Subject: Six-axis robot for our lease fleet

We lease robots to car body shops for spot welding, part handling and press loading. We need a floor-mounted six-axis industrial robot arm, 1,500 a year. Our units run three shifts, move from customer to customer, and get knocked about. We want 20,000 running hours between overhauls.

The arm must carry 125 kg, centred 200 mm in front of the tool face, at a reach of 2,410 mm from the base axis to the wrist centre. We need at least 90 degrees a second on the three main axes and 130 on the three wrist axes. The base must cover the full circle with no blind sector. The forearm must swing through 240 degrees against the upper arm, because some cells load over the shoulder. The wrist must bend 100 degrees and roll 300 degrees either way. Positions must repeat within 0.3 mm.

Our hoist and floors allow 1,200 kg with everything bolted on, and the foot and its fixings must stay inside a 1.3 m square of concrete. Tools fit ISO 9409-1-160-6-M10.

Our control cabinets stay. They have 400 V supply and six servo amplifiers, three of 13 A (32 A peak) and three of 6 A (15 A peak), with 24 V for brakes and RS-485 for feedback. One motor cable and one data cable arrive, on rectangular connectors of size 24B and 10B.

The arms work among weld spatter and dust, and must not drip oil. If a drive runs past its travel, mechanical stops on the first three axes must catch the loaded arm. The front end takes most of the crashes, so our fitters must be able to exchange it on site within a shift. After any drive change they must be able to restore the axis zero without a measuring machine.

We understand that you have machining, grinding, gear cutting, sheet metal, welding, moulding and paint in house, and foundries, forges, extruders, platers and drive makers to call on.

---

The hard case is the arm stretched out level. The load then hangs 2,410 mm ahead of the shoulder: 1,000 of upper arm, 1,000 of forearm, 210 from wrist centre to tool face, and the 200 mm offset. That is 125 × 9.81 × 2.41 = 2,960 N·m from the payload alone. With the arm's own weight I estimate 6,400 N·m (6,160 if the load sat at the tool face). The shoulder axis stands 410 mm ahead of the base axis, which makes up the reach: 410 + 1,000 + 1,000 = 2,410 mm.

Repeatability decides the gearing. At 2.62 m from the base axis, 0.3 mm is 0.11 mrad. A planetary set with 3 arcminutes of backlash would let the tool face wander 2.3 mm. I take cycloidal reducers with their own preloaded output bearings, and put a resolver on each motor. Through 179:1, 0.11 mrad is more than a degree at the motor, which a resolver reads easily.

**Holding up the shoulder**

The 13 A amplifiers suit a 3,000 rpm motor that gives 26 N·m at standstill. Through 179:1 at 85 % efficiency it gives 26 × 179 × 0.85 = 3,950 N·m, and 9,800 at peak. That turns the axis at 100 degrees a second, but it cannot hold 6,400 N·m continuously. A larger motor would outgrow the cabinet, so the shoulder needs a counterbalance.

It must pull about 22 to 25 kN over some 200 mm. A steel spring with so flat a pull would store about 21 kJ, which at 800 MPa takes roughly 80 kg of wire. Oil and nitrogen do it with two 7.5 kg accumulators. A 56 mm bore and 28 mm rod leave 1,847 mm², so 120 bar gives 22 kN. The rod pulls on a crank of 185 mm behind the shoulder. With the arm level, its lever is 182 mm and it takes off 25 × 0.182 = 4.55 kN·m. The drive's worst place is the link leaned right back with the forearm held out in front, where load and counterbalance both turn the link forward. I estimate 3,300 N·m there (3,050 with the load at the tool face), inside the 3,950.

The rod is 42CrMo4. Its thread relief is 19.8 mm across, so 25 kN makes 81 MPa. The rod end's lined bush, 25 × 40 mm, sees 25 MPa and needs no grease. The rear pivot pin overhangs 40 mm: 25 kN × 40 mm on a 40 mm pin is 159 MPa. The pull also tilts that pin slightly, so the cylinder's eye has a spherical bearing.

**An arm on one side**

A forked upper arm would straddle the forearm and stop its rear end swinging through. A parallelogram would bring the elbow motor down to the shoulder, but its bars would limit the fold. I therefore hang the forearm beside a single hollow link, with the elbow drive in the joint. This gives 268 degrees. The price is twist in the link, which is why it is a box.

The link is an A356 casting with 20 mm walls. A 7 mm steel weldment would weigh and stretch about the same, but its thin panels would bend eight times more easily, and the hub, mouths and bosses would all be added pieces. Column, forearm, fork and swivel housing are cored sand or sand castings in the same alloy, ordered in temper T6. They have 1.5 degrees of draft and 4 mm of stock on machined faces. The base is ductile iron: its weight sits on the floor, and it takes the whole tilting moment. Belt covers, motor guards, boxes and the wrist barrel repeat often enough for permanent moulds. Most flat pieces are laser-cut, and shafts and sleeves are turned.

The elbow reducer is rated 3,100 N·m. Payload at 1.41 m is 1,730 N·m, and the wrist brings it to about 2,300.

**Three drives through one forearm**

Motors in the wrist would put 33 kg a metre beyond the elbow, in the spatter. Behind the elbow they help to balance the forearm instead. They stand in a row 165 mm apart. The middle one drives a solid shaft, and the outer two drive concentric tubes through AT5 belts. At peak, 22.5 N·m on a pitch radius of 36.6 mm pulls about 610 N, against 780 N that the belt's teeth bear at full speed. The two outer motors slide 3 mm either way to set the tension, and plugged holes admit a tension meter.

The shafts run 45 mm above the elbow axis, so the elbow motor's pinion can pass beneath them. The outer tube drives a hollow 119:1 reducer for the forearm roll. The inner two go on through mitre gears and belts in the fork to two 89:1 reducers. Bending is the tightest of these: 125 × 9.81 × 0.41 = 503 N·m plus the swivel's weight, against 640. The roll has 900 for about the same load.

The belt loads the inner tube's bearing with 640 N. At 14 kN capacity and 2,250 rpm that is (14,000/640)³ million turns, or 77,000 hours.

All three shafts end in splines, so the front end slides off forward once twenty M8 screws are out. The same screws close the roll reducer's oil room, so that room is drained first.

**A full circle, with cables in it**

A fixed stop and dog have width, and so cannot allow 360 degrees. I hang a trailing stop on the base. The column's dog tips it against one of two buffers, which gives 185 degrees either way. The cables lie in a 48 mm hose that rolls as a U inside a sheet drum, with a bend radius of 156 mm. A 54 mm conduit then runs up inside the link and across to the forearm. No cable enters the wrist. A tool's air and signal line ends at a connector parked on the accumulators.

Gears run in six oil rooms, with lip seals on the shafts and O-rings in the joints. Each axis has a cartridge that stands over a notch on the neighbouring link at zero. A gauge on the cartridge pushes its sprung pin into the notch and so finds zero.

Assembly goes upward. Base and first reducer go on a stand, and the column is screwed on from below. Base motor, shoulder reducer, link, shoulder motor, and forearm with its elbow reducer follow, then drive tubes, the forearm's four motors, wrist and counterbalance. Harness, covers, oil and zero come last. A 340 mm stainless disc is bolted to the tool face.

**What holds and what does not**

- Payload of 125 kg at 200 mm: met on the static figures above, part of which rest on estimated weights; to be tested under motion.
- Reach: met, 2,410 mm.
- Speed: met, 100 degrees a second on the main axes and 150, 150 and 200 on the wrist.
- Travel: met. Base 370 degrees, forearm 268, bend 120 and roll 350 either way.
- Repeatability of 0.3 mm: to be tested.
- Mass: met, 1,085 kg of the 1,200 with floor plates and disc. The oil comes on top, but the 115 kg left would be some 130 litres, more than the six rooms hold. Threads for lifting eyes are not in the model yet, and the column must get them.
- Floor: met, 1,136 mm across the four plates, held by sixteen M20 anchors.
- Tool face: met once the disc is off. The rim has the standard's 200 mm; 196 would fall 4 mm short of it. Cabinet supply and connectors: met, with 400 V motors, 24 V brakes and plugs of size 24B and 10B. For the RS-485 feedback a board on the column reads the six resolvers; its protocol has still to be matched to the cabinets.
- 20,000 hours: to be tested. The belt bearing passes, but the reducers' life depends on the customer's cycles, which I need from the buyer to work it out before release.
- Spatter, dust and oil tightness: to be tested.
- Stops: missed. The buffers are meant to take full drive torque and what is left of a braked overrun, which is to be tested. An unbraked run-in at full load and speed carries up to an estimated 3 kJ, which is beyond them, and the stops must be replaced afterwards. Before release, crushable absorbers must take the buffers' place on all three axes, sized for that energy plus the drive's push, and the base's trailing stop and dog must be strengthened to match. The absorbers' length and the force on the castings have to be worked out, and may cost some spare travel.
- Front end exchanged within a shift: to be tested.
- Zero without a measuring machine: met in provision on all six axes; its accuracy is to be tested.

There are three more weak spots, all still open. At the very ends of the forearm's swing the conduit bends to about 118 and 143 mm, tighter than the three diameters (162 mm) I hold elsewhere. Its maker must confirm those radii, or the swing must give up some of the 28 degrees it has beyond the 240 asked. The two roll axes have no mechanical stop. The brief asks for none there, but an overrun could wind up a tool's line, so the buyer has to say whether the controller's limits are enough. And if the nitrogen is lost, the shoulder motor cannot hold a stretched, loaded arm continuously. A pressure switch on the cylinder's manifold therefore opens below 100 bar. There the rod still pulls 18.5 kN, which leaves the motor about 3,000 N·m. The controller must then stop the arm and close the brakes, and do the same for a broken lead; whether the present cabinets can is not settled yet. With 30 % to spare for my estimated weights, the shoulder's brake needs 1.3 × 6,400 / 179 = 46.5 N·m at the motor. It has 50, which makes 8,950 N·m at the axis, under the drive's peak of 9,800. It is 20 mm longer than the other main motors' brakes and takes up free room ahead of the resolver.

The absorbers are not in the model yet: it still has the buffers and the unstrengthened trailing stop and dog.

design.py (build123d, millimetres) builds the pieces and their assembly, and ends with product, the parts list, where each made piece names the folder of its shop programs. Part 1 of 6:

FILE: design.py
"""Six-axis industrial robot: 125 kg payload, 2410 mm to the wrist centre, oil and nitrogen counterbalance, in-line wrist."""

import math
from collections import defaultdict, namedtuple
from functools import cache

from build123d import *


# ---------------------------------------------------------------- axes and pose
A2_OUT, A2_UP, LINK_LENGTH, A4_UP, FOREARM_LENGTH, FLANGE_OUT = 410, 865, 1000, 45, 1000, 210
POSE = {"A1": -7, "A2": -1.5, "A3": 4, "A4": 4, "A5": -92.5, "A6": 0}  # from link arm upright, forearm level, wrist straight
TRAVEL = {"A1": (-185, 185), "A2": (-40, 93), "A3": (-210, 58), "A4": (-350, 350), "A5": (-120, 120), "A6": (-350, 350)}
RATIO = {"A1": 179, "A2": 179, "A3": 179, "A4": 119, "A5": 89, "A6": 89}

# ---------------------------------------------------------------- fits and standards
PLAY = 0.04  # on the diameter: spigots and sliding hubs (g6) in their H7 seats; those over 100 are gauged on the machine and cut again to size
TIGHT, SNUG = 0.02, 0.01  # pressed pins and bearings in castings; bearings on shafts (k5) and in steel sleeves
LEAD = -0.5  # in an outline, a corner's third number is a fillet, or a chamfer if it is negative
DRAFT, STOCK = 1.5, 4  # castings: degrees of draft, machining stock
PITCH = {3: 0.5, 4: 0.7, 5: 0.8, 6: 1, 8: 1.25, 10: 1.5, 12: 1.75, 14: 1.5, 16: 2, 18: 1.5, 22: 1.5, 24: 3, 64: 2}  # ISO 261; ports are fine
CAP_HEAD = {3: (5.5, 2.5), 4: (7, 3), 5: (8.5, 4), 6: (10, 5), 8: (13, 6), 10: (16, 8), 12: (18, 10), 16: (24, 14)}  # ISO 4762: head, key
BUTTON_HEAD = {5: (9.5, 2.75, 3), 6: (10.5, 3.3, 4), 8: (14, 4.4, 5), 10: (17.5, 5.5, 6)}  # ISO 7380: head, height, key
WASHER_M12 = (13, 24, 2.5)  # ISO 7089, 300 HV
KEY_W, KEY_L, KEY_SEAT, KEY_WAY = 5, 14, 3, 2.3  # DIN 6885 A 5 x 5
DOWEL_D, DOWEL_L, DOWEL_HOLE, SMALL_DOWEL_D = 10, 24, 14, 6  # ISO 2338
DIAMOND_LAND, DIAMOND_PLAY, DIAMOND_ANGLE = {DOWEL_D: 1.5, SMALL_DOWEL_D: 1}, 0.06, 30  # a diamond pin's head floats 0.18 either way along its flats
PULL_DOWEL_D, PULL_DOWEL_L, PULL_THREAD = DOWEL_D - SNUG, 28, (6, 10)  # g6, so that it slides in by hand; the size and depth of its thread
PIN_HOME, PIN_ROOM = DOWEL_HOLE - DOWEL_L / 2, 0.3  # a pin pressed to its hole's floor sinks this much past its middle; its end play under a wrist reducer's case
DOWEL_SLIP = DOWEL_D + 0.03  # E7, in the stops, which slide onto two pressed dowels
RING_GROOVE, RING_LEAD = {2: (2.8, 1.5), 2.5: (3.3, 1.9), 3: (4, 2.3)}, 30  # ISO 3601-2: width and depth of a face groove for each cord; degrees of a bore's lead-in
PLUG_M, PLUG_DEPTH, PLUG_THREAD, OIL_WAY, PORT_M = 18, 30, 14, 10, 14  # oil plugs DIN 906, pressure ports
GAUGE_M, GAUGE_SEAT, GAUGE_PIN, GAUGE_REACH, NOTCH_DEPTH = 8, 16, 22, 24, 1.5  # zero cartridges: from the seat to the pin's tip, and to the notched face
# The controller brakes each axis at the ends of its travel; the buffers, just beyond, take the drive's torque and what is left of a braked overrun
Buffer = namedtuple("Buffer", "d height m")
BUFFER, ELBOW_BUFFER, WRIST_BUFFER, OVERRUN = Buffer(40, 50, 10), Buffer(30, 40, 8), Buffer(25, 6, 6), 1  # the last in degrees
Bearing = namedtuple("Bearing", "bore d width")
B6202, B6802, B6205, B6006 = Bearing(15, 35, 11), Bearing(15, 24, 5), Bearing(25, 52, 15), Bearing(30, 55, 13)
B6002, B6009, B6913 = Bearing(15, 32, 9), Bearing(45, 75, 16), Bearing(65, 90, 13)
GE40, GE40_BALL, GE40_OUTER = Bearing(40, 68, 40), 60, 25  # ISO 12240-1, series G; the ball's diameter and the outer ring's width
Teeth = namedtuple("Teeth", "module count backlash", defaults=[0.06])
MAIN_SPLINE, A4_SPLINE, A5_SPLINE, A6_SPLINE = Teeth(2, 16, 0.15), Teeth(1, 38), Teeth(1, 24), Teeth(0.7, 18)  # the first floats 0.08, its seats stray 0.06
PULLEY_TEETH, BELT_PITCH, PULLEY_D, BELT_GAP = 46, 5, 72, (2.7, 1.1, 25)  # ISO 17396 AT5; a gap's width at its floor, depth and flank angle
SPLINE_L, BELT_W, BELT_T, RIM_T = 20, 20, 1.5, 1.5  # at 3000 rpm a high-capacity belt's teeth bear 780 N; peak torque pulls 610 N
ROLLER_D, ROLLER_HUB, ROLLER_THROW, ROLLER_SEAT = 40, 30, 7, 23  # each belt on the fork has an eccentric tension roller

# ---------------------------------------------------------------- bought drives
Reducer = namedtuple("Reducer", "flange_d step flange_t body_d length out_d pilot_d input_d ring_r ring_n ring_m sunk out_r out_n out_m kg")
MAIN_GEAR = Reducer(490, 4, 40, 424, 140, 370, 260, 64, 228, 24, 12, 14, 155, 18, 16, 92)
ELBOW_GEAR = Reducer(350, 18, 30, 296, 122, 246, 170, 60, 160, 24, 10, 0, 107, 20, 12, 44)
HOLLOW_GEAR = Reducer(230, 6, 30, 186, 106, 150, 90, 52, 105, 20, 8, 0, 62, 12, 10, 15)
WRIST_GEAR = Reducer(170, 5, 15, 140, 64, 104, 50, 30, 77, 12, 6, 6.5, 39, 8, 10, 6.5)
PILOT_H, SEAT_H, RING_FIRST = 6, 20, 6  # depth of the output's pilot, length of the case's seat, angle of the first ring screw
FORCING_HOLES = {MAIN_GEAR: 13.5, ELBOW_GEAR: 30}  # angle of the first of two threads that force a case out of its seat
SHIELD_T, LIP = 3, 0.9  # closes the back of a wrist reducer; how far a seal's lip is stretched
PAN_RING, PAN_T, PAN_D, PAN_BOLT_R, PAN_BOLTS = 18, 12, 420, 197, 12  # the main reducer's rear flange, and the cover under A1
FACE_SEALS = {MAIN_GEAR: (355, 3), ELBOW_GEAR: (180, 3), HOLLOW_GEAR: (98, 3), WRIST_GEAR: (55, 2)}  # O-ring in each output's face, and in a main reducer's back
Motor = namedtuple("Motor", "square flange_t body corner length cap spigot_d bolt_r bolt_m shaft_d shaft_l key_w key_h seal kg")
MAIN_MOTOR = Motor(200, 20, 180, 96, 285, 45, 180, 107.5, 12, 32, 58, 10, 3, 185, 26)  # IEC 60072 FF215
WRIST_MOTOR = Motor(146, 10, 132, 75, 212, 7, 130, 82.5, 8, 32, 58, 10, 3, 0, 11)  # IEC 60072 FF165
MOTOR_SHOULDER, CENTRE_THREAD, SPLINED_NOSE = 3.9, (12, 28), 12  # from the flange to the shaft's shoulder; DIN 332 DS; the A6 motor's hollow shaft end
MOTOR_SEAL, MOTOR_SEAL_Z = Bearing(MAIN_MOTOR.shaft_d + 3, 47, 7), -6  # DIN 3760, in a main motor's front shield, which closes an oil room
HUB_KEY_PLAY = (0.1, 0.3)  # a hub's keyway over the motor's key: in width (DIN 6885, sliding seat D10) and in depth
SOCKET_D, SOCKET_H, MOTOR_PLUG_L = 23, 18, 50  # M23 round connectors
PINION_FROM, PINION_HUB, PINION_TEETH, PINION_TO, PINION_D, PINION_SCREW = 4, 70, 174, 204, 50, 32
A3_SEAL, A4_SEAL, A3_CAP = Bearing(38, 50, 7), Bearing(HOLLOW_GEAR.input_d, 68, 8), Bearing(0, 72, 9)  # shaft seals DIN 3760, and an end cap for the same seats
CROSS_SEAL, CENTRE_SEAL, NOSE_SEAL, SWIVEL_SEAL = Bearing(20, 30, 7), Bearing(35, 50, 7), Bearing(18, 24, 4), Bearing(65, 80, 8)
OUTPUT_SEATS = {ELBOW_GEAR: (A3_CAP.d, 16), HOLLOW_GEAR: (A4_SEAL.d, 22)}  # for the cap or seal that closes the oil room in front: diameter, depth
TRACK, TRACK_LEAD = 0.1, (1, 2)  # a lip's track is ground that much under the bright bar (h11); height and length of the cone that leads the lip on

# ---------------------------------------------------------------- base
PLATE_L, PLATE_W, PLATE_T, PLATE_OUT = 600, 232, 25, 452
ANCHORS = [(530, y) for y in (-265, -95, 95, 265)]
FOOT_R, FOOT_T, FOOT_PAD, FOOT_LUG, FOOT_BOLTS, FOOT_PIN = 460, 25, 32, 91, [(395, -110), (395, 110)], (432, 0)
FOOT_HOLE, FOOT_SEAT, FIXTURE_HOLE = 28, 47, 64  # the first is ISO 273 coarse, for M24
SKIRT_R, SHELF_Z, CONE_R, NECK_R, BASE_WALL, FOOT_BORE = 380, 92, 272, 250, 12, 368
A1_Z = 466  # face of the A1 output
BASE_TOP = A1_Z - MAIN_GEAR.step - MAIN_GEAR.flange_t
PILLAR_BACK, PILLAR_FRONT, PILLAR_Y, PILLAR_TOP = -400, -338, 170, 430
DRUM_R, DRUM_T, DRUM_H, DRUM_BEND, DRUM_END, DRUM_SCREWS, DRUM_SCREW_X = 373.5, 1.5, 378, 2, -362, (79, 189, 299), -350
SEAM_T, DRUM_GAP, SEAM_SCREW, SEAM_HALF = 6, 0.1, 2.5, 6  # the last three in degrees
TOGGLE_X, TOGGLE_Z, TOGGLE_T, TOGGLE_W, TOGGLE_UP, TOGGLE_DOWN, TOGGLE_TAIL = -272, 280, 25, 40, 190, 170, 60  # A1 trailing stop
TOGGLE_SWING, TOGGLE_BUFFER, DOG_ANGLE = 23, 143, 30  # it meets a buffer at this angle and distance, and squeezes it until it lies flat on the dog's flank
DOG_X, DOG_L, DOG_W, DOG_H, DOG_TIP, STOP_COLLAR = 278, 50, 50, 44, 24, 2
JUNCTION_Z, JUNCTION_H, JUNCTION = 299, 82, [(-165, -129), (165, -129), (165, 129), (-165, 129)]
JUNCTION_PORTS = [(86, 60), (86, 24), (6, 24)]  # on the near side: height above the middle, distance from the pillar
BOX_WALL, BOX_POST, LID_T, BOX_WAY, POWER_WAY = 6, 11, 4, 50, 63
GASKET_T, LID_GAP, LID_EDGE = 3, 2, 1  # a lid squeezes its gasket by a third
LID_WASHER, VENT_M = (6.4, 18, 1.6), 8  # ISO 7093; thread of the converter box's vent

# ---------------------------------------------------------------- rotating column
DISC_R, DISC_Z, DISC_TOP, DECK_R, DECK_Z, WEB_T = 460, 474, 494, 385, 518, 30
A1_MOTOR_Z, TOWER_R, CHAMBER_R = 585, 134, 120
TUB_BACK, TUB_FRONT, TUB_NEAR, TUB_FAR, TUB_TOP, TUB_WALL, TUB_CORNER = -412, 150, -205, 205, 765, 16, 185
A2_Y, RIM_Y, RIM_R, RIM_BORE, SHOULDER_BACK, SHOULDER_R, SHOULDER_WALL = -114, -125, 263, 500, 125, 274, 32
A2_SEAT = A2_Y + MAIN_GEAR.step + MAIN_GEAR.flange_t
COVER_D, COVER_T, COVER_SPIGOT, COVER_BOLT_R, COVER_BOLTS = 396, 20, 340, 185, 12  # A2 motor flange
ZERO_LUG, RIM_LUG_R, EAR_W = 147, 286, 30  # the lug with the A2 notch; width of the ears that hold cartridges
RIM_LUGS = [(53, -70), (-32, -70), (ZERO_LUG, RIM_Y)]  # angle, near face
TAIL_X, TAIL_Z, TAIL_R, TAIL_NEAR, TAIL_FAR = -390, 778, 60, -210, -120
HOSE_D, HOSE_R, HOSE_OFF, HOSE_WAY = 48, 332, 35, (-332, -20)  # the A1 loop
CONVERTER_X, CONVERTER_Z, CONVERTER_H, CONVERTER = -200, 620, 78, [(-155, -79), (175, -79), (175, 79), (-175, 79)]
BOARD_L, BOARD_W, BOARD_T, BOARD_X, BOARD_Z = 160, 100, 1.6, 35, 16
BOARD_HOLES = [(x, y) for x in (-75, 0, 75) for y in (-45, 45)]
BOARD_SOCKETS = {"data": (-68, 4), "gauge": (-68, 22), "pressure": (68, 4), **{f"A{k + 1}": (k // 2 * 36 - 18, 37 - k % 2 * 74) for k in range(6)}}
SEGMENT_IN, SEGMENT_OUT, SEGMENT_T, SEGMENT_R, SEGMENT_FROM, SEGMENT_TO = 206, 248, 40, 222, 206, 323  # the last three place the buffers' tips
SEGMENT_SCREWS, SEGMENT_DOWELS = (238.5, 253.5, 283.5, 298.5), [(216, 268.5), (238, 268.5)]
DUCT_D, AUX_D, POWER_D, WRIST_POWER_D, DATA_D, RESOLVER_D, WAY_ANGLE = 32, 20, 12, 9, 8, 6, -28
CONDUIT_D, CLAMP_L, CLAMP_W, CLAMP_H, CLAMP_PITCH, GRIP, CUFF_D, CUFF_PITCH = 54, 96, 48, 34, 72, 0.8, 58, 20

# ---------------------------------------------------------------- link arm
LINK_PARTING, LINK_WALL, LINK_CORNER = -283, 20, 68
LINK_ROWS = [(0, 174, -430, -138), (800, 136, -396, -176)]  # height, half width, outer and inner face
HUB_R, HUB_FACE, HUB_BORE, HEAD_BORE = 198, -298, 236, 146
A3_Y, HEAD_R, HEAD_RIM, HEAD_FACE, HEAD_RECESS, BOWL_R, BOWL_Y = -178, 144, -296, -280, 126, 90, -236
WINDOW_Z, WINDOW, WINDOW_T, PAD_Z, PAD_SPOTS, PAD_H = 537, 126, 3, 320, (60, 82), 5
MOUTH_ROUND, MOUTH_LOW, HUB_BLEND, BOWL_HOLE = 7, -76, 75, (6, -9, -72)  # the last vents the room behind the bowl: diameter, x, z
CRANK_R, CRANK_ANGLE, CLEVIS_R, CLEVIS_GAP, CLEVIS_W, CRANK_PIN_D = 185, 189, 60, 50, 120, 25
CLEVIS_SLOT = [(-300, 105), (-176, 105), (-138, 10, 30), (-138, -70, 100), (-70, -260), (-300, -260)]  # clears the rod through all of A2
STOP_FROM, STOP_TO, STOP_R, STOP_NEAR, STOP_FAR = 57, 165, 245, -152, -115
ELBOW_STOP, ELBOW_STOP_R, ELBOW_STOP_Y = 24, 230, -157  # the A3 buffers' tips: angle from the link's middle, radius, depth

# ---------------------------------------------------------------- counterbalance: x runs from its rear pivot along the rod
BALANCER_Y, EYE_R, EYE_W, EYE_NOSE, EYE_H = -250, 62, 76, 120, 80
SLIDE_D, SLIDE_SUNK, SLIDE_Z, SLIDE_PLAY = 16, 6, 47, 0.15  # a pad above and one below the ball keep the accumulators upright
BARREL_D, BARREL_BORE, BARREL_M, BARREL_THREAD = 70, 56, 64, 26
GLAND_FROM, GLAND_TO, GLAND_W, GALLERY_X, GALLERY_D, ROD_WAY = 350, 430, 80, 404, 12.5, 28.3
ROD_D, ROD_M, PISTON_L, PISTON_X, ROD_END_L, ROD_END_THREAD, BELLOWS_L = 28, 22, 36, 125, 66, 24, 114
EYE_BUSH = Bearing(CRANK_PIN_D + 0.1, 30, 40)  # ISO 4379, as fitted: the rod end swings on the hardened crank pin without grease
MANIFOLD_FROM, MANIFOLD_Y, MANIFOLD_NECK, MANIFOLD_TOP, VALVE_Z = 380, 116, 92, 166, 62
MANIFOLD_SCREWS = [(x, y) for x in (MANIFOLD_FROM + 10, GLAND_TO - 10) for y in (-31, 31)]
VESSEL_D, VESSEL_L, VESSEL_Y, VESSEL_Z = 174, 256, 89, 131
HOOP_W, HOOP_T, HOOP_R = 40, 5, 15
PIVOT_GROOVE, CRANK_GROOVE, PULLER = (35, -86, -74), (22, 37, 47), (8, 10)  # in the pins: diameter, from, to; thread and depth

# ---------------------------------------------------------------- forearm: x runs from the elbow
ARM_BACK, ARM_FRONT, ARM_SIDE, ARM_WALL = -193, 480, 97, 12
ARM_CONE = [(-150, 222), (445, 111)]  # x, radius
BELT_BOX_W, BELT_BOX_H, BELT_BOX_FRONT, BELT_ROOM_W, BELT_ROOM_H, BELT_ROOM_FRONT = 180, 624, -148, 86, 420, -100
BELT_RAMP, BELT_PORT_Z = (40, 26), 60  # the floor rises toward both ends of the room; a plugged hole lets a tension meter reach each belt
MOTOR_PITCH, MOTOR_PLATE_T, A3_MOTOR_Y = 165, 12, 105
MOTOR_X = ARM_BACK - MOTOR_PLATE_T
A3_SEAT, A3_WALL = A3_Y + ELBOW_GEAR.step + ELBOW_GEAR.flange_t, A3_Y + ELBOW_GEAR.length + 4  # the wall closes the oil room behind the reducer
SEAL_DEPTH, SEAL_BOSS = 16, 20
PLATE_SCREWS, PLATE_DOWELS = [(y, z) for y in (-70, 70) for z in (-MOTOR_PITCH / 2, MOTOR_PITCH / 2)], [(0, -270), (0, 270)]
GUARD_Z, GUARD_W, GUARD_H, GUARD_ROOT, GUARD_WALL, GUARD_LENGTHS = 250, 156, 98, 62, 5, (285, 325)
GUARD_SCREWS, GUARD_SEAT = [(-45, 30), (45, 30)], BELT_BOX_FRONT - 8
ELBOW_LUG, ELBOW_LUG_ARC, ELBOW_LUG_Y, ELBOW_NOTCH_R, ELBOW_NOTCH_Y = (206, 252), 12, -166, 192, -171
DUCT_Y, DUCT_T, DUCT_SCREWS, DUCT_FROM, DUCT_TO = -135, 2, [(-86, 200), (128, 152)], 60, 312
SIDE_RIB = [(-187, 166), (-150, 192), (-150, 224), (-187, 194)]  # slants across the belt box's near side
EXTRA_PAD_W, EXTRA_PAD_X, EXTRA_PAD_Y, EXTRA_PAD_Z = 120, 312, 39, 234  # the pad for extra equipment, and the tops of its two bosses
A5_BELT_X, A4_BELT_X, PULLEY_W, MOTOR_HUB_D, MOTOR_WASHER = -190, -164, 22, 50, (13.5, 44, 4)
MOTOR_SLIDE, BAR_W, BAR_ENDS, BAR_POCKET = 3, 16, (-68, 105), (20, 16.5)  # the A4 and A5 motors slide that far either way, each on two bars
DRAW_M, DRAW_L, DRAW_SEAT, DRAW_HOLE, DRAW_THREAD = 6, 45, (11, 302), 26, 20  # the bars' draw screws; diameter and height of their heads' seats
RETAINER_W, RETAINER_L, RETAINER_T, RETAINER_SCREWS = 80, 110, 3, [(0, -48), (0, 48)]
A4_SOCKET, A5_SOCKET, A6_SOCKET, A4_HUB_D = 498, 387, 412, 60  # where the wrist's splines begin
A6_FLOAT = 0.8  # the A6 shaft floats in a spline at each end, by that much either way

# ---------------------------------------------------------------- wrist
WRIST_D, A4_X = 230, 646
BARREL_FRONT = A4_X - HOLLOW_GEAR.step - HOLLOW_GEAR.flange_t
ROOT_R, FORK_FROM, FORK_H, FORK_IN, FORK_GAP, FORK_OUT, FORK_BOSS_R, FORK_SCREW_X, FORK_SEAT_D = 95, 686, 88, 98, 101, 122, 56, 826, 18.5
GEAR_ROOM_R, NOSE_WEB, NOSE_WEB_T, NOSE_WEB_W, COLLAR_SEAT, COLLAR_RING, FORK_WASHER = 48, 803, 15, 48, (99, 6), (98, 5), (10.5, 18, 1.6)
BRIDGE = [(822, -100), (866, -20), (866, 20), (822, 100)]  # clears the neck at either end of A5
EAR_R = 104  # from the wrist centre to the A5 cartridge
A5_APEX, A6_APEX = 755, 822.5  # the mitre pairs in the fork
MITRE, MITRE_FACE, MITRE_FRONT, MITRE_BACK = Teeth(2.5, 24), 10, 26, 46
SLEEVE_D, SLEEVE_FLANGE, SLEEVE_TOP, SLEEVE_BOLT_R, SLEEVE_SEAT, SLEEVE_SEAL = 65, 90, 128, 39, 102, (61.5, 2)
NOSE_SEAT, NOSE_LEAD, PILOT_SEAL, SWIVEL_SEAL_DEPTH = B6002.d + PLAY / 2, 1, (46.5, 2), B6913.width + SWIVEL_SEAL.width + 1
WRIST_BELT, WRIST_PULLEY_W, WRIST_HUB_D, WASHER_D, WASHER_T = 133, 21, 23, 27, 2
PULLEY_TOP = WRIST_BELT + WRIST_PULLEY_W + RIM_T
BELT_CENTRES = {"Arm belt": MOTOR_PITCH, "A5 belt": FOREARM_LENGTH - A5_APEX, "A6 belt": FOREARM_LENGTH - A6_APEX}
LID_ROWS = [(0, 688, 84), (12, 688.8, 82), (24, 690, 76.5), (35, 693, 65), (44, 700, 47)]  # belt cover: height, rear end, half width
LID_SCREW_R, LID_SCREW_H, LID_SCALLOP, LID_SCALLOP_H = 72, 24, 20, 34  # the screws at both ends lie in wider scallops
BALL_R, BALL_SIDE, BALL_WALL, BALL_BOSS_R, SWIVEL_NECK_D, SWIVEL_TOP, A6_Z = 125, 96, 11, 92, 190, 190, 180
NECK_BLEND, RIB_W, RIB_FROM, RIB_TO, FLANGE_HUB_R = 80, 50, MITRE_BACK - 1, MITRE_BACK + 14, 70  # a rib across the ball carries the A6 gear's bearing
NECK_PAD_W, NECK_PAD_R, NECK_PAD_FROM = 36, SWIVEL_NECK_D / 2 + 0.5, 80  # the flat pads that meet the A5 buffers
FLANGE_D, FLANGE_T, FLANGE_BOLT_R, FLANGE_PILOT, FLANGE_PILOT_H = 200, 18, 80, 100, 8  # ISO 9409-1-160-6-M10
DISPLAY_D, DISPLAY_T, DISPLAY_HOLE_D, DISPLAY_HOLES = 340, 5, 18, (152, 2, 15)  # the holes at its rim: radius, count, first angle


# ================================================================ frames and patterns
def polar(r, angle):
    return r * math.cos(math.radians(angle)), r * math.sin(math.radians(angle))


def up(z, x=0, y=0):
    return Pos(x, y, z)


def down(z, x=0, y=0):
    return Pos(x, y, z) * Rot(180, 0, 0)


def near(y, x=0, z=0):
    """A frame that looks toward -y; far, ahead and behind look toward +y, +x and -x."""
    return Pos(x, y, z) * Rot(90, 0, 0)


def far(y, x=0, z=0):
    return Pos(x, y, z) * Rot(-90, 0, 0)


def ahead(x, y=0, z=0):
    return Pos(x, y, z) * Plane.YZ.location


def behind(x, y=0, z=0):
    return Pos(x, y, z) * Rot(0, 0, 180) * Plane.YZ.location


def radial(r, angle, z):
    return Rot(0, 0, angle) * ahead(r, 0, z)


def spots(frame, points):
    return [frame * Pos(*point) for point in points]


def ring(frame, r, count, first=0):
    return spots(frame, [polar(r, first + k * 360 / count) for k in range(count)])


def square(w, h, r=0, x=0, y=0):
    return [(x + i * w / 2, y + j * h / 2, r) for i, j in ((-1, -1), (1, -1), (1, 1), (-1, 1))]


def case_ring(frame, gear):
    return ring(frame, gear.ring_r, gear.ring_n, RING_FIRST if gear is MAIN_GEAR else 180 / gear.ring_n)


def forcing_holes(gear):
    return ring(up(-gear.step), gear.ring_r, 2, FORCING_HOLES[gear])


def output_ring(frame, gear):
    """The hollow reducer has no screws where the fork's cross bores lie."""
    places = ring(frame, gear.out_r, gear.out_n, 180 / gear.out_n)
    return [place for k, place in enumerate(places) if gear is not HOLLOW_GEAR or k % 6 not in (0, 5)]


def output_dowel(frame, gear):
    return [frame * Pos(gear.out_r, 0)]


def case_dowel(frame):
    return [frame * Pos(WRIST_GEAR.ring_r, 0)]


def motor_ring(frame, motor):
    return ring(frame, motor.bolt_r, 4, 45)


def hub_keyway(motor):
    """Width and depth of the keyway in a hub on this motor's shaft."""
    return motor.key_w + HUB_KEY_PLAY[0], motor.key_h + HUB_KEY_PLAY[1]


def motor_sockets(motor):
    """Power with brake, then resolver with thermistor."""
    return [ahead(motor.body / 2, 0, back - motor.length) for back in (motor.cap + 60, motor.cap + 22)]


def tip_d(teeth):
    return teeth.module * (teeth.count + 2)


def spline_bore(teeth):
    return round(teeth.module * (teeth.count - 2) + 0.2, 1)


def between(x, a, b):
    """The row at x on the straight line through rows a and b."""
    return [p + (q - p) * (x - a[0]) / (b[0] - a[0]) for p, q in zip(a, b)][1:]


def buffer_seats(frame, size, r, start, end):
    """Two buffers back to back, whose tips lie at these angles about the frame's z."""
    return [frame * Rot(0, 0, start) * near(size.height, r), frame * Rot(0, 0, end) * far(-size.height, r)]


def box_posts(shape):
    return [(x - math.copysign(BOX_POST + 2, x), y - math.copysign(BOX_POST, y)) for x, y in shape]


def box_feet(shape):
    return [(math.copysign(132, x), y - math.copysign(40, y)) for x, y in shape]


# Each link in the product
COLUMN = up(PLATE_T)
BASE = COLUMN * Rot(0, 0, -POSE["A1"])
LINK = COLUMN * Pos(A2_OUT, 0, A2_UP) * Rot(0, POSE["A2"], 0)
ARM = LINK * up(LINK_LENGTH) * Rot(0, POSE["A3"], 0)
SHAFTS = ARM * ahead(0, 0, A4_UP)
FORK = ARM * up(A4_UP) * Rot(POSE["A4"], 0, 0)
SWIVEL = FORK * Pos(FOREARM_LENGTH, 0, 0) * Rot(0, 90 + POSE["A5"], 0)
HAND = SWIVEL * Rot(0, 0, POSE["A6"])
CRANK = polar(CRANK_R, CRANK_ANGLE)
PIVOT = COLUMN * Pos(TAIL_X, BALANCER_Y, TAIL_Z)
SPAN = (LINK * near(BALANCER_Y, *CRANK)).position - PIVOT.position
BALANCER = PIVOT * Rot(0, -math.degrees(math.atan2(SPAN.Z, SPAN.X)), 0)
ROD_L = round(SPAN.length) - ROD_END_L + ROD_END_THREAD - PISTON_X

# Faces and holes that two pieces share, each in its own link's frame
QUARTERS = [Rot(0, 0, 90 * k) for k in range(4)]
TOGGLE, ELBOW = behind(TOGGLE_X, 0, TOGGLE_Z), near(0, 0, LINK_LENGTH)
DOG_FLANK = (DOG_W - DOG_TIP) / 2 / math.tan(math.radians(DOG_ANGLE))
EARTH_ON_LID, EARTH_ON_BASE = Pos(60, -20), near(-PILLAR_Y, PILLAR_BACK + 13, 185)
JUNCTION_BOX = behind(PILLAR_BACK, 0, JUNCTION_Z)
JUNCTION_WAY, CONVERTER_WAY = (-60, 0), (-85, 0)
JUNCTION_SIDE = [ahead(JUNCTION[1][0] - 3, y, z) for y, z in JUNCTION_PORTS]
CONVERTER_BOX = near(TUB_NEAR, CONVERTER_X, CONVERTER_Z)
CONVERTER_PLUG, CONVERTER_CAP, CONVERTER_VENT = Pos(104, -24) * Rot(0, 0, 90), Pos(-84, -19), Pos(67, 60)
LARGE_PLUG, SMALL_PLUG, POWER_PLUG = (120, 44, 84), (73, 44, 46), (120, 44, 46)  # rectangular connectors of size 24B, 10B and 24B: length, width, height
JUNCTION_PLUGS = [Pos(x, 0) * Rot(0, 0, -90) for x in (-40, -105)]  # motor and data cable
JUNCTION_CONNECTORS, CONVERTER_CONNECTORS = list(zip(JUNCTION_PLUGS, (POWER_PLUG, SMALL_PLUG))), [(CONVERTER_PLUG, SMALL_PLUG)]
PAN_FACE = down(-MAIN_GEAR.length - PAN_RING)
DOG_SCREWS, DOG_DOWELS = [(DOG_X - 13, 0), (DOG_X + 13, 0)], [(DOG_X, -15), (DOG_X, 15)]
BASE_BUFFERS = [TOGGLE * Rot(0, 0, 90 + s * TOGGLE_SWING) * side(s * (TOGGLE_W / 2 + BUFFER.height), TOGGLE_BUFFER, STOP_COLLAR + TOGGLE_T / 2) for side, s in ((far, -1), (near, 1))]
SEGMENT_BUFFERS = buffer_seats(up(BUFFER.d / 2 + 1), BUFFER, SEGMENT_R, SEGMENT_FROM, SEGMENT_TO)
ELBOW_BUFFERS = buffer_seats(ELBOW * up(-ELBOW_STOP_Y), ELBOW_BUFFER, ELBOW_STOP_R, -90 - ELBOW_STOP, -90 + ELBOW_STOP)
BRIDGE_SLOPE = math.degrees(math.atan2(BRIDGE[2][0] - BRIDGE[3][0], BRIDGE[3][1] - BRIDGE[2][1]))
WRIST_BUFFERS = [Rot(a, 0, 0) * Pos(BRIDGE[2][0], 0, BRIDGE[2][1]) * Rot(0, 90 - BRIDGE_SLOPE, 0) * Pos(-58, 0) for a in (0, 180)]  # the neck meets these
SHOULDER, SHOULDER_FAR = near(0, A2_OUT, A2_UP), far(0, A2_OUT, A2_UP)
A1_MOTOR, GATE_FLAT = down(A1_MOTOR_Z), down(DISC_Z, 0, DISC_R + 6)
COLUMN_CLAMP = near(-352, 272, 592) * Rot(0, 0, -22)
ARM_CLAMP = Pos(300, -262, 58) * Rot(0, 0, 70) * Rot(0, -20, 0) * near(0) * Rot(0, 0, -90)
CLAMP_SCREWS = [(-CLAMP_PITCH / 2, 0), (CLAMP_PITCH / 2, 0)]
LINK_SLOPE = math.degrees(math.atan2(LINK_ROWS[1][2] - LINK_ROWS[0][2], LINK_ROWS[1][0]))
LINK_FACE = Pos(0, LINK_ROWS[0][2], 0) * Rot(90 - LINK_SLOPE, 0, 0)
LINK_PADS = spots(LINK_FACE * up(PAD_H), square(*PAD_SPOTS, y=PAD_Z))
BOWL_VENT = ELBOW * up(-BOWL_Y, *BOWL_HOLE[1:])
PIVOT_SCREW = near(BALANCER_Y, TAIL_X, TAIL_Z) * radial(TAIL_R, 90, sum(PIVOT_GROOVE[1:]) / 2)
CRANK_SCREW = near(BALANCER_Y, *CRANK) * radial(CLEVIS_R, 235, sum(CRANK_GROOVE[1:]) / 2)
SLIDE_SEATS = [far(EYE_W / 2, 0, s * SLIDE_Z) for s in (1, -1)]
BELT_FLOOR, ROLLER_OUT = behind(BELT_ROOM_FRONT, 0, A4_UP), (PULLEY_D - ROLLER_D) / 2 + ROLLER_THROW
BELT_PORTS = [far(ARM_SIDE, BELT_BOX_FRONT, A4_UP - BELT_PORT_Z), far(BELT_BOX_W / 2, A5_BELT_X + PULLEY_W / 2, A4_UP + BELT_PORT_Z)]
BAR_OFF = polar(WRIST_MOTOR.bolt_r, 45)[0]
BAR_SEATS = [behind(ARM_BACK, 0, A4_UP) * Rot(0, 0, a) * Pos(s * BAR_OFF, MOTOR_PITCH) for a in (180, 0) for s in (1, -1)]  # y leads away from A4
BAR_POCKETS, BAR_POCKET_L = [seat * Pos(0, sum(BAR_ENDS) / 2) for seat in BAR_SEATS], BAR_ENDS[1] - BAR_ENDS[0] + BAR_POCKET[0]
BAR_THREADS, BAR_END = spots(Pos(), [(0, -BAR_OFF), (0, BAR_OFF)]), far(BAR_ENDS[1], 0, -BAR_W / 2)
DRAW_SEATS = [seat * far(DRAW_SEAT[1] - MOTOR_PITCH, 0, -BAR_W / 2) for seat in BAR_SEATS]
TENSIONER = Pos(910, ROLLER_OUT)  # on either side of the fork
DUCT_CLIP, DUCT_OFF, SIDE_SCREWS = up(255, -103) * Rot(0, 0, 100), 36, spots(near(-ARM_SIDE), [(354, 30), (338, 100)])
DUCT_BEND_R, DUCT_BEND_ANGLE, DUCT_CUFF_D, CLIP_W = 120, 50, DUCT_D + 3, 20
DUCT_BEND = DUCT_CLIP * Pos(-CLIP_W / 2, 0, DUCT_OFF) * Rot(39, 0, 0) * Rot(0, 0, 90) * Pos(-DUCT_BEND_R, 0)  # the centre of the duct's bend up to its clip
GUARD_NOTCH = (34, 54)  # seats of the guards' screws: width, depth
GUARD_NOTCHES = [side(s * (BELT_BOX_W / 2 + 1), GUARD_SEAT + 10, A4_UP + k * (GUARD_Z + GUARD_SCREWS[0][1])) for side, s in ((near, -1), (far, 1)) for k in (1, -1)]
CARTRIDGES = [far(0, A5_APEX), near(0, A6_APEX), near(0, FOREARM_LENGTH)]
LID_SCREWS = [*[(x, s * LID_SCREW_R) for x in range(762, 970, 68) for s in (1, -1)], (702, 36), (702, -36),
              *[(FOREARM_LENGTH + x, z) for x, z in (polar(LID_SCREW_R, a) for a in (-56, 0, 56))]]
LID_END_SCREWS = [(x, z) for x, z in LID_SCREWS if abs(z) <= LID_SCREW_R / 2]
A2_DRAIN, DRAIN_DEPTH = SHOULDER_FAR * up(SHOULDER_BACK - 6, 0, RIM_BORE / 2 - PLUG_M / 2), 44  # level with the floor of the oil room
COLUMN_OIL = [SHOULDER * radial(SHOULDER_R - 2, a, -50) for a in (95, -8)] + [radial(TOWER_R + 4.5, 180, 525)]
ARM_OIL = [near(0) * radial(ELBOW_GEAR.flange_d / 2 + 2, a, 85) for a in (-110, -40)]  # filling and drain
SWIVEL_OIL, SWIVEL_DRAIN = [ahead(BALL_R - 1.5)], down(-BALL_R)  # a driver reaches the A6 gear's screw through the drain
BARREL_OIL = [radial(WRIST_D / 2 - 1.5, 306, 524)]  # behind the A4 reducer; it drains with the forearm raised
A4_FILLER = [radial(WRIST_D / 2, 198, -HOLLOW_GEAR.step - 13)]  # in the reducer's flange
FORK_OIL = [up(ROOT_R, 735), down(-ROOT_R, 735)]
ZERO = {"A1": Rot(0, 0, 158) * up(DISC_TOP, 414) * Rot(0, 0, 90), "A2": near(RIM_Y - GAUGE_REACH) * Rot(0, 0, ZERO_LUG) * Pos(RIM_LUG_R, 0) * Rot(0, 0, 90),
        "A3": near(ELBOW_NOTCH_Y - GAUGE_REACH, 0, LINK_LENGTH - ELBOW_NOTCH_R), "A4": radial(ROOT_R + GAUGE_REACH, 90, A4_X + 10),
        "A5": far(FORK_OUT, FOREARM_LENGTH + EAR_R) * Rot(0, 0, 90), "A6": radial(FLANGE_HUB_R + GAUGE_REACH, 120, A6_Z + 2.5)}
NOTCH = {axis: into * ZERO[axis] * up(-GAUGE_REACH)
         for axis, into in zip(ZERO, (Pos(), Pos(A2_OUT, 0, A2_UP), up(-LINK_LENGTH), ahead(0), Rot(0, -90, 0) * Pos(-FOREARM_LENGTH, 0), Pos()))}
POST_H = DISC_TOP - GAUGE_REACH - PILLAR_TOP
HOOP = [(54, EYE_H / 2 + HOOP_T / 2), (96, EYE_H / 2 + HOOP_T / 2), (90, 196), (134, 232), (338, 232), (394, MANIFOLD_TOP + HOOP_T / 2), (GLAND_TO, MANIFOLD_TOP + HOOP_T / 2)]
HOOP_FEET = [up(EYE_H / 2, 67), up(MANIFOLD_TOP, GLAND_TO - 13)]
HOSE_CLIPS = [Rot(0, 0, 215) * up(SHELF_Z, HOSE_R) * Rot(0, 0, 90), Rot(0, 0, 198) * down(DISC_Z, HOSE_R) * Rot(0, 0, 90)]  # on base and column


# ================================================================ features
def corners(points):
    """An outline's corners worked out: for each, the point alone, a chamfer's two points, or an arc's start, middle and end."""
    out = []
    for k, point in enumerate(points):
        here, size = Vector(*point[:2]), point[2] if len(point) > 2 else 0
        a, b = ((Vector(*points[i % len(points)][:2]) - here).normalized() for i in (k - 1, k + 1))
        if size > 0:
            half = math.radians(a.get_angle(b)) / 2
            out.append([here + a * size / math.tan(half), here + (a + b).normalized() * (size / math.sin(half) - size), here + b * size / math.tan(half)])
        else:
            out.append([here - a * size, here - b * size] if size else [here])
    return out


def traced(runs, frame=Pos()):
    """A sketch through runs of points: three are an arc, and straight lines join the rest."""
    with BuildSketch(Plane(frame)) as sketch:
        with BuildLine():
            for run, following in zip(runs, runs[1:] + runs[:1]):
                if len(run) == 3:
                    ThreePointArc(*run)
                elif len(run) == 2:
                    Line(*run)
                if (Vector(run[-1]) - Vector(following[0])).length > 1e-6:
                    Line(run[-1], following[0])
        make_face()
    return sketch.sketch


def outline(points, frame=Pos()):
    return traced(corners(points), frame)


def sector(r0, r1, start, end, frame=Pos()):
    angles = (start, (start + end) / 2, end)
    return traced([[polar(r1, a) for a in angles], [polar(r0, a) for a in angles[::-1]]], frame)


def turned(profile, frame=Pos(), mode=Mode.ADD):
    """Revolves (radius, height) corners about the frame's z."""
    revolve(outline(profile, frame * Rot(90, 0, 0)), Axis(frame.position, Plane(frame).z_dir), mode=mode)


def prism(points, frame, height, taper=0, mode=Mode.ADD):
    """Extrudes an outline along the frame's z, or against it; with taper it narrows on the way."""
    if height < 0:
        points, frame = [(x, -y, *corner) for x, y, *corner in points], frame * down(0)
    if sum(a[0] * b[1] - a[1] * b[0] for a, b in zip(points, points[1:] + points[:1])) < 0:
        points = points[::-1]
    extrude(outline(points, frame), abs(height), taper=taper, mode=mode)


def tube(bore, d, z0, z1, edge=0):
    return [(bore / 2, z0, edge if bore else 0), (d / 2, z0, edge), (d / 2, z1, edge), (bore / 2, z1, edge if bore else 0)]


def studs(places, d, height):
    with Locations(*places):
        Cylinder(d / 2, height, align=(Align.CENTER, Align.CENTER, Align.MIN))


def drilled(places, d, depth, above=0):
    """Holes into the face at each place; above clears what stands over it, as a spot face does."""
    with Locations(*[place * up(above) for place in places]):
        Cylinder(d / 2, depth + above, align=(Align.CENTER, Align.CENTER, Align.MAX), mode=Mode.SUBTRACT)


def tap_drill(m):
    return round(m - PITCH[m] + 0.01, 1)


def clear(m):
    """ISO 273, medium."""
    return {3: 3.4, 4: 4.5, 5: 5.5, 6: 6.6, 8: 9, 10: 11, 12: 13.5, 16: 17.5}[m]


def tapped(places, m, depth, through=False):
    drilled(places, m, depth)
    if not through:
        drilled(places, tap_drill(m), depth + 3 * PITCH[m])


def dowelled(places, d=DOWEL_D):
    drilled(places, d, DOWEL_HOLE)


def hexagon(frame, flats, height, mode=Mode.ADD):
    prism([polar(flats / math.sqrt(3), 60 * k) for k in range(6)], frame, height, mode=mode)


def keyseat(d, z):
    """A seat on +x of a shaft along z."""
    prism(square(KEY_W, KEY_L, KEY_W / 2), ahead(d / 2 - KEY_SEAT, 0, z), 2 * KEY_SEAT, mode=Mode.SUBTRACT)


def keyway(bore, z0, z1, w=KEY_W, depth=KEY_WAY):
    prism([(0, -w / 2), (bore / 2 + depth, -w / 2), (bore / 2 + depth, w / 2), (0, w / 2)], up(z0), z1 - z0, mode=Mode.SUBTRACT)


def half_tooth(teeth, r, thinner):
    """Half the angle of a 20 degree involute tooth at radius r."""
    pitch_r, pressure = teeth.module * teeth.count / 2, math.radians(20)
    at = math.acos(min(pitch_r * math.cos(pressure) / r, 1))
    return math.degrees((math.pi * teeth.module / 2 - thinner) / (2 * pitch_r) + math.tan(pressure) - pressure - math.tan(at) + at)


def toothed(teeth, z, inside=False):
    """The outline of a gear with a tooth on +x, or of the splined hole that takes it."""
    pitch_r = teeth.module * teeth.count / 2
    root, tip = pitch_r - 1.25 * teeth.module, pitch_r + 1.2 * teeth.module
    foot = max(root, pitch_r * math.cos(math.radians(20)))
    flank = [(r, half_tooth(teeth, r, 0 if inside else teeth.backlash)) for r in (foot, pitch_r, tip)]
    runs = []
    for k in range(teeth.count):
        middle = k * 360 / teeth.count
        rising, falling = [polar(r, middle - a) for r, a in flank], [polar(r, middle + a) for r, a in flank[::-1]]
        runs += [[polar(root, middle - flank[0][1])], rising, falling, [polar(root, middle + flank[0][1])]] if foot > root else [rising, falling]
    return traced(runs, up(z))


def hobbed(teeth, z0, z1):
    with BuildSketch(Plane.XY.offset(z0)) as gaps:
        Circle(tip_d(teeth) / 2 + teeth.module)
        add(toothed(teeth, 0), mode=Mode.SUBTRACT)
    extrude(gaps.sketch, z1 - z0, dir=(0, 0, 1), mode=Mode.SUBTRACT)


def belt_gap():
    """The corners of one tooth gap, on +x."""
    width, depth, flank = BELT_GAP
    floor, mouth = PULLEY_D / 2 - depth, width / 2 + depth * math.tan(math.radians(flank))
    rim = math.sqrt((PULLEY_D / 2) ** 2 - mouth ** 2)
    return [(rim, -mouth), (floor, -width / 2), (floor, width / 2), (rim, mouth)]


def belt_gaps(z0, z1):
    with BuildSketch(Plane.XY.offset(z0)) as gaps, PolarLocations(0, PULLEY_TEETH, 180 / PULLEY_TEETH):
        Polygon((PULLEY_D / 2 + 1, 0), *belt_gap()[::-1], align=None)
    extrude(gaps.sketch, z1 - z0, dir=(0, 0, 1), mode=Mode.SUBTRACT)


def splined(teeth, z0, z1):
    extrude(toothed(teeth, z0, inside=True), z1 - z0, dir=(0, 0, 1), mode=Mode.SUBTRACT)


def motor_hub(motor, z0, d, screw_z, m):
    """Keyway and set screw of a hub on a motor's shaft."""
    keyway(motor.shaft_d, z0, motor.shaft_l - 2, *hub_keyway(motor))
    tapped([ahead(d / 2, 0, screw_z)], m, (d - motor.shaft_d) / 2, through=True)


def port(places, m, depth, through):
    """A spot-faced thread for a plug, drilled on into the room behind it."""
    drilled(places, m + 8, 0, above=8)
    drilled(places, m, depth)
    drilled(places, tap_drill(m), through)


def face_groove(bore, cord, face=Pos()):
    """For an O-ring, ISO 3601-2."""
    width, depth = RING_GROOVE[cord]
    turned(tube(bore + cord - width, bore + cord + width, -depth, 0), face, Mode.SUBTRACT)


def ring_recess(bore, cord):
    """Diameter and depth of the counterbore for an O-ring round a stud."""
    return bore + 2 * cord + 0.5, RING_GROOVE[cord][1]


def in_groove(cord):
    """From a face to the middle of its O-ring."""
    return up(-RING_GROOVE[cord][1] / 2)


def zero_seat(axis):
    drilled([ZERO[axis]], GAUGE_SEAT, 0, above=6)
    tapped([ZERO[axis]], GAUGE_M, GAUGE_REACH, through=True)


def notched(frame, length):
    """A 90 degree V along the frame's y."""
    prism([(0, -NOTCH_DEPTH), (NOTCH_DEPTH + 1, 1), (-NOTCH_DEPTH - 1, 1)], frame * near(length / 2), length, mode=Mode.SUBTRACT)


# ================================================================ base
@cache
def make_floor_plate():
    with BuildPart() as plate:
        prism(square(PLATE_W, PLATE_L, 5, x=PLATE_OUT), up(-PLATE_T), PLATE_T)
        drilled(spots(Pos(), ANCHORS), 22, PLATE_T)
        tapped(spots(Pos(), FOOT_BOLTS), 24, PLATE_T, through=True)
        drilled([Pos(*FOOT_PIN)], 20, PLATE_T)
    return plate.part


@cache
def foot_lug():
    """Stiffens the foot beside the bolts."""
    with BuildPart() as lug:
        prism([(*polar(r, a), c) for r, a, c in ((360, 23.4, 14), (453, 21.5, 14), (453, 33, 14), (360, 35.5, 14))], up(10), FOOT_LUG - 10, 3)
        fillet(lug.edges().group_by(Axis.Z)[-1], 7)
    return lug.part


@cache
def base_skin():
    with BuildPart() as skin:
        turned([(0, -STOCK), (FOOT_R, -STOCK), (FOOT_R - 1, FOOT_T, 6), (SKIRT_R + 2, FOOT_T, 4), (SKIRT_R, SHELF_Z, 3), (CONE_R, SHELF_Z, 20),
                (NECK_R, BASE_TOP + STOCK), (0, BASE_TOP + STOCK)])
        for quarter in QUARTERS:
            prism([(340, -165), (422, -165), (455, -40, 300), (455, 40, 300), (422, 165), (340, 165)], quarter * up(10), FOOT_PAD - 8, DRAFT)
        with PolarLocations(0, 4):
            add([foot_lug(), foot_lug().mirror(Plane.XZ)])
    return skin.part


@cache
def base_pillar():
    """Carries the junction box and the ends of the drum."""
    with BuildPart() as pillar:
        wall, cheek = PILLAR_BACK + 14, PILLAR_Y - 18
        prism([(PILLAR_FRONT, -PILLAR_Y), (PILLAR_BACK, -PILLAR_Y, 5), (PILLAR_BACK, PILLAR_Y, 5), (PILLAR_FRONT, PILLAR_Y), (PILLAR_FRONT, cheek, 3),
               (wall, cheek, 36), (wall, -cheek, 36), (PILLAR_FRONT, -cheek, 3)], up(10), PILLAR_TOP - 10)
        prism(square(200, 190, 30, y=-25), JUNCTION_BOX * up(1), -20, mode=Mode.SUBTRACT)
        prism(square(2 * cheek, 300, 30), behind(PILLAR_BACK - 1), -55, mode=Mode.SUBTRACT)  # arch over the rear floor bolts
        prism(square(44, 44, 15), TOGGLE, -25)  # pad of the trailing stop
        for s in (1, -1):  # a lug backs each buffer right behind the dog
            prism(square(36, BUFFER.d + 14, 5, x=s * (TOGGLE_W / 2 + BUFFER.height + 18), y=TOGGLE_BUFFER - 3),
                  TOGGLE * Rot(0, 0, -s * TOGGLE_SWING) * up(STOP_COLLAR + (TOGGLE_T + BUFFER.d) / 2), -125)
    return pillar.part

@cache
def base_room():
    seat, wall = MAIN_GEAR.body_d / 2, BASE_WALL
    with BuildPart() as room:
        turned([(0, -STOCK), (FOOT_BORE + 2, -STOCK), (FOOT_BORE, SHELF_Z - wall, 6), (CONE_R - wall, SHELF_Z - wall, 30), (NECK_R - wall + 5, BASE_TOP - 70, 10),
                (seat + 3, BASE_TOP - 44), (seat + 3, BASE_TOP - SEAT_H), (seat - STOCK, BASE_TOP - SEAT_H), (seat - STOCK, BASE_TOP + STOCK), (0, BASE_TOP + STOCK)])
        for quarter in QUARTERS:  # windows between the feet
            prism(square(50, 124, x=SKIRT_R - 8), quarter * Rot(0, 0, 45) * up(FOOT_T), SHELF_Z - wall - FOOT_T - 1, 3)
    return room.part


@cache
def make_base():
    with BuildPart() as base:
        add([base_skin(), base_pillar()])
        add(base_room(), mode=Mode.SUBTRACT)
        drilled([Pos()], 2 * FOOT_R + 10, STOCK)
        drilled([up(BASE_TOP)], 2 * NECK_R + 10, 0, above=STOCK)
        turned(seat_cut(MAIN_GEAR.body_d, SEAT_H), up(BASE_TOP), Mode.SUBTRACT)
        tapped(case_ring(up(BASE_TOP), MAIN_GEAR), MAIN_GEAR.ring_m, 28)
        drilled(case_ring(up(BASE_TOP), MAIN_GEAR)[1::2], tap_drill(MAIN_GEAR.ring_m), FIXTURE_HOLE)  # every second runs through, to hold it for the first cut
        bolts = [place for quarter in QUARTERS for place in spots(quarter * up(FOOT_PAD), FOOT_BOLTS)]
        drilled(bolts, FOOT_SEAT, 0, above=3)
        drilled(bolts, FOOT_HOLE, FOOT_PAD)
        drilled([quarter * down(0, *FOOT_PIN) for quarter in QUARTERS[1::2]], 20, FOOT_PAD + 5)
        tapped([side(s * PILLAR_Y, DRUM_SCREW_X, SHELF_Z + z) for side, s in ((near, -1), (far, 1)) for z in DRUM_SCREWS], 6, 12)
        tapped([TOGGLE], 12, 18)
        tapped(BASE_BUFFERS, BUFFER.m, 2 * BUFFER.m)
        tapped([EARTH_ON_BASE], 6, 12)
        tapped(spots(JUNCTION_BOX, box_feet(JUNCTION)), 8, 24, through=True)
        tapped(HOSE_CLIPS[:1], 8, BASE_WALL, through=True)
        dowelled([NOTCH["A1"] * up(-POST_H)])
    return base.part


def seat_cut(d, depth, lead=1, angle=45):
    """A bore with its lead-in, from the face downward."""
    return [(0, -depth), (d / 2, -depth), (d / 2, -lead / math.tan(math.radians(angle))), (d / 2 + lead, 0), (0, 0)]


DRUM_TURN = 180 - math.degrees(math.asin((PILLAR_Y + DRUM_T + DRUM_BEND) / (DRUM_R + DRUM_T + DRUM_BEND)))  # where a half leaves the circle


@cache
def make_drum_half():
    """Rolled round the base, and bent out along the pillar."""
    outer = DRUM_R + DRUM_T
    knee = Vector(polar(outer + DRUM_BEND, -DRUM_TURN))
    rolled, bent = (-DRUM_GAP, -90, -DRUM_TURN), (180 - DRUM_TURN, 60, 90)
    with BuildPart() as half:
        wall = traced([[polar(DRUM_R, a) for a in rolled], [knee + polar(DRUM_BEND + DRUM_T, a) for a in bent], [(DRUM_END, -PILLAR_Y), (DRUM_END, -PILLAR_Y - DRUM_T)],
                       [knee + polar(DRUM_BEND, a) for a in bent[::-1]], [polar(outer, a) for a in rolled[::-1]]])
        extrude(wall, DRUM_H, dir=(0, 0, 1))
        drilled([far(-PILLAR_Y, DRUM_SCREW_X, z) for z in DRUM_SCREWS], clear(6), DRUM_T)
        drilled([radial(outer, -SEAM_SCREW, z) for z in DRUM_SCREWS], clear(6), 2 * DRUM_T)
    return half.part


@cache
def make_seam_strip():
    """Joins the drum's halves from inside."""
    with BuildPart() as strip:
        extrude(sector(DRUM_R - SEAM_T, DRUM_R, -SEAM_HALF, SEAM_HALF), DRUM_H, dir=(0, 0, 1))
        tapped([radial(DRUM_R, s * SEAM_SCREW, z) for s in (1, -1) for z in DRUM_SCREWS], 6, 2 * SEAM_T, through=True)
    return strip.part


@cache
def make_trailing_stop():
    """Hangs upright by its heavier tail; the column's dog tips it against a buffer on the base at either end of A1."""
    with BuildPart() as stop:
        side = [(TOGGLE_TAIL / 2, -TOGGLE_DOWN, 12), (TOGGLE_TAIL / 2, -50, 12), (TOGGLE_W / 2, -25, 12), (TOGGLE_W / 2, TOGGLE_UP, 12)]
        prism(side + [(-x, y, r) for x, y, r in side[::-1]], Pos(), TOGGLE_T)
        drilled([up(TOGGLE_T)], 18, TOGGLE_T)
    return stop.part


STOP_BUSH = [(6.5, 0), (15, 0, LEAD), (15, STOP_COLLAR, LEAD), (8.96, STOP_COLLAR), (8.96, STOP_COLLAR + TOGGLE_T + 0.8, LEAD), (6.5, STOP_COLLAR + TOGGLE_T + 0.8)]


@cache
def make_stop_bush():
    with BuildPart() as bush:
        turned(STOP_BUSH)
    return bush.part


@cache
def make_stop_dog():
    with BuildPart() as dog:
        side = [(DOG_W / 2, 0), (DOG_W / 2, DOG_H - DOG_FLANK), (DOG_TIP / 2, DOG_H)]
        prism(side + [(-y, z) for y, z in side[::-1]], ahead(DOG_X - DOG_L / 2), DOG_L)
        drilled(spots(up(DOG_H), DOG_SCREWS), clear(12), DOG_H)
        drilled(spots(up(DOG_H), DOG_SCREWS), 20, 14)
        dowelled(spots(down(0), DOG_DOWELS), DOWEL_SLIP)
    return dog.part


@cache
def make_oil_pan():
    """Closes the A1 reducer from below."""
    with BuildPart() as pan:
        studs([Pos()], PAN_D, PAN_T)
        drilled(ring(up(PAN_T), PAN_BOLT_R, PAN_BOLTS), clear(6), PAN_T)
        tapped([up(PAN_T)], PLUG_M, PAN_T, through=True)
    return pan.part


# ================================================================ electrical boxes
def box_mouth(shape):
    """The outline inside the walls and the corner posts."""
    inside = []
    for k, (x, y) in enumerate(shape):
        i, j, post = -math.copysign(1, x), -math.copysign(1, y), 2 * BOX_POST + 2
        slant = (shape[3 - k][0] - x) * post / abs(2 * y)
        corner = [(x + slant + i * (BOX_WALL + 5), y + j * post, 5), (x + i * post, y + j * post, 6), (x + i * post, y + j * BOX_WALL, 5)]
        inside += corner if k % 2 == 0 else corner[::-1]
    return inside


def box_casting(shape, height, bosses=()):
    """An open box with a post in each corner, drafted from its rim."""
    top = height + STOCK / 2
    with BuildPart() as box:
        prism([(x, y, 10) for x, y in shape], up(top), -top, DRAFT)
        prism(box_mouth(shape), up(top), BOX_WALL - top, DRAFT, Mode.SUBTRACT)
        for place in bosses:
            turned([(0, 1), (7, 1), (5.5, BOARD_Z + STOCK / 2), (0, BOARD_Z + STOCK / 2)], place)
    return box.part


def box_machining(shape, height, hole, d):
    split(bisect_by=Plane.XY.offset(height), keep=Keep.BOTTOM)
    tapped(spots(up(height), box_posts(shape)), 6, 15)
    drilled(spots(up(BOX_WALL), box_feet(shape)), clear(8), BOX_WALL)
    drilled([up(BOX_WALL, *hole)], d, BOX_WALL)


def junction_casting():
    return box_casting(JUNCTION, JUNCTION_H)


def converter_casting():
    return box_casting(CONVERTER, CONVERTER_H, spots(Pos(BOARD_X, 0), BOARD_HOLES))


@cache
def make_junction_box():
    with BuildPart() as box:
        add(junction_casting())
        box_machining(JUNCTION, JUNCTION_H, JUNCTION_WAY, POWER_WAY)
        drilled(JUNCTION_SIDE, 32, 0, above=5)
        tapped(JUNCTION_SIDE, PLUG_M, 12, through=True)
    return box.part


@cache
def make_converter_box():
    with BuildPart() as box:
        add(converter_casting())
        box_machining(CONVERTER, CONVERTER_H, CONVERTER_WAY, BOX_WAY)
        drilled(spots(up(BOARD_Z, BOARD_X), BOARD_HOLES), 16, 0, above=STOCK)
        tapped(spots(up(BOARD_Z, BOARD_X), BOARD_HOLES), 3, 8)
    return box.part


def plug_screws(frame, size):
    """Four M4: 130 x 32 for size 24B, 83 x 32 for 10B."""
    return spots(frame, square(size[0] + 10, 32))


def lid_plate(shape, thickness):
    prism([(x - math.copysign(LID_EDGE, x), y - math.copysign(LID_EDGE, y), 9) for x, y in shape], Pos(), thickness)
    drilled(spots(up(thickness), box_posts(shape)), clear(6), thickness)


def gasket(shape):
    with BuildPart() as frame:
        lid_plate(shape, GASKET_T)
        prism(box_mouth(shape), Pos(), GASKET_T, mode=Mode.SUBTRACT)
    return frame.part
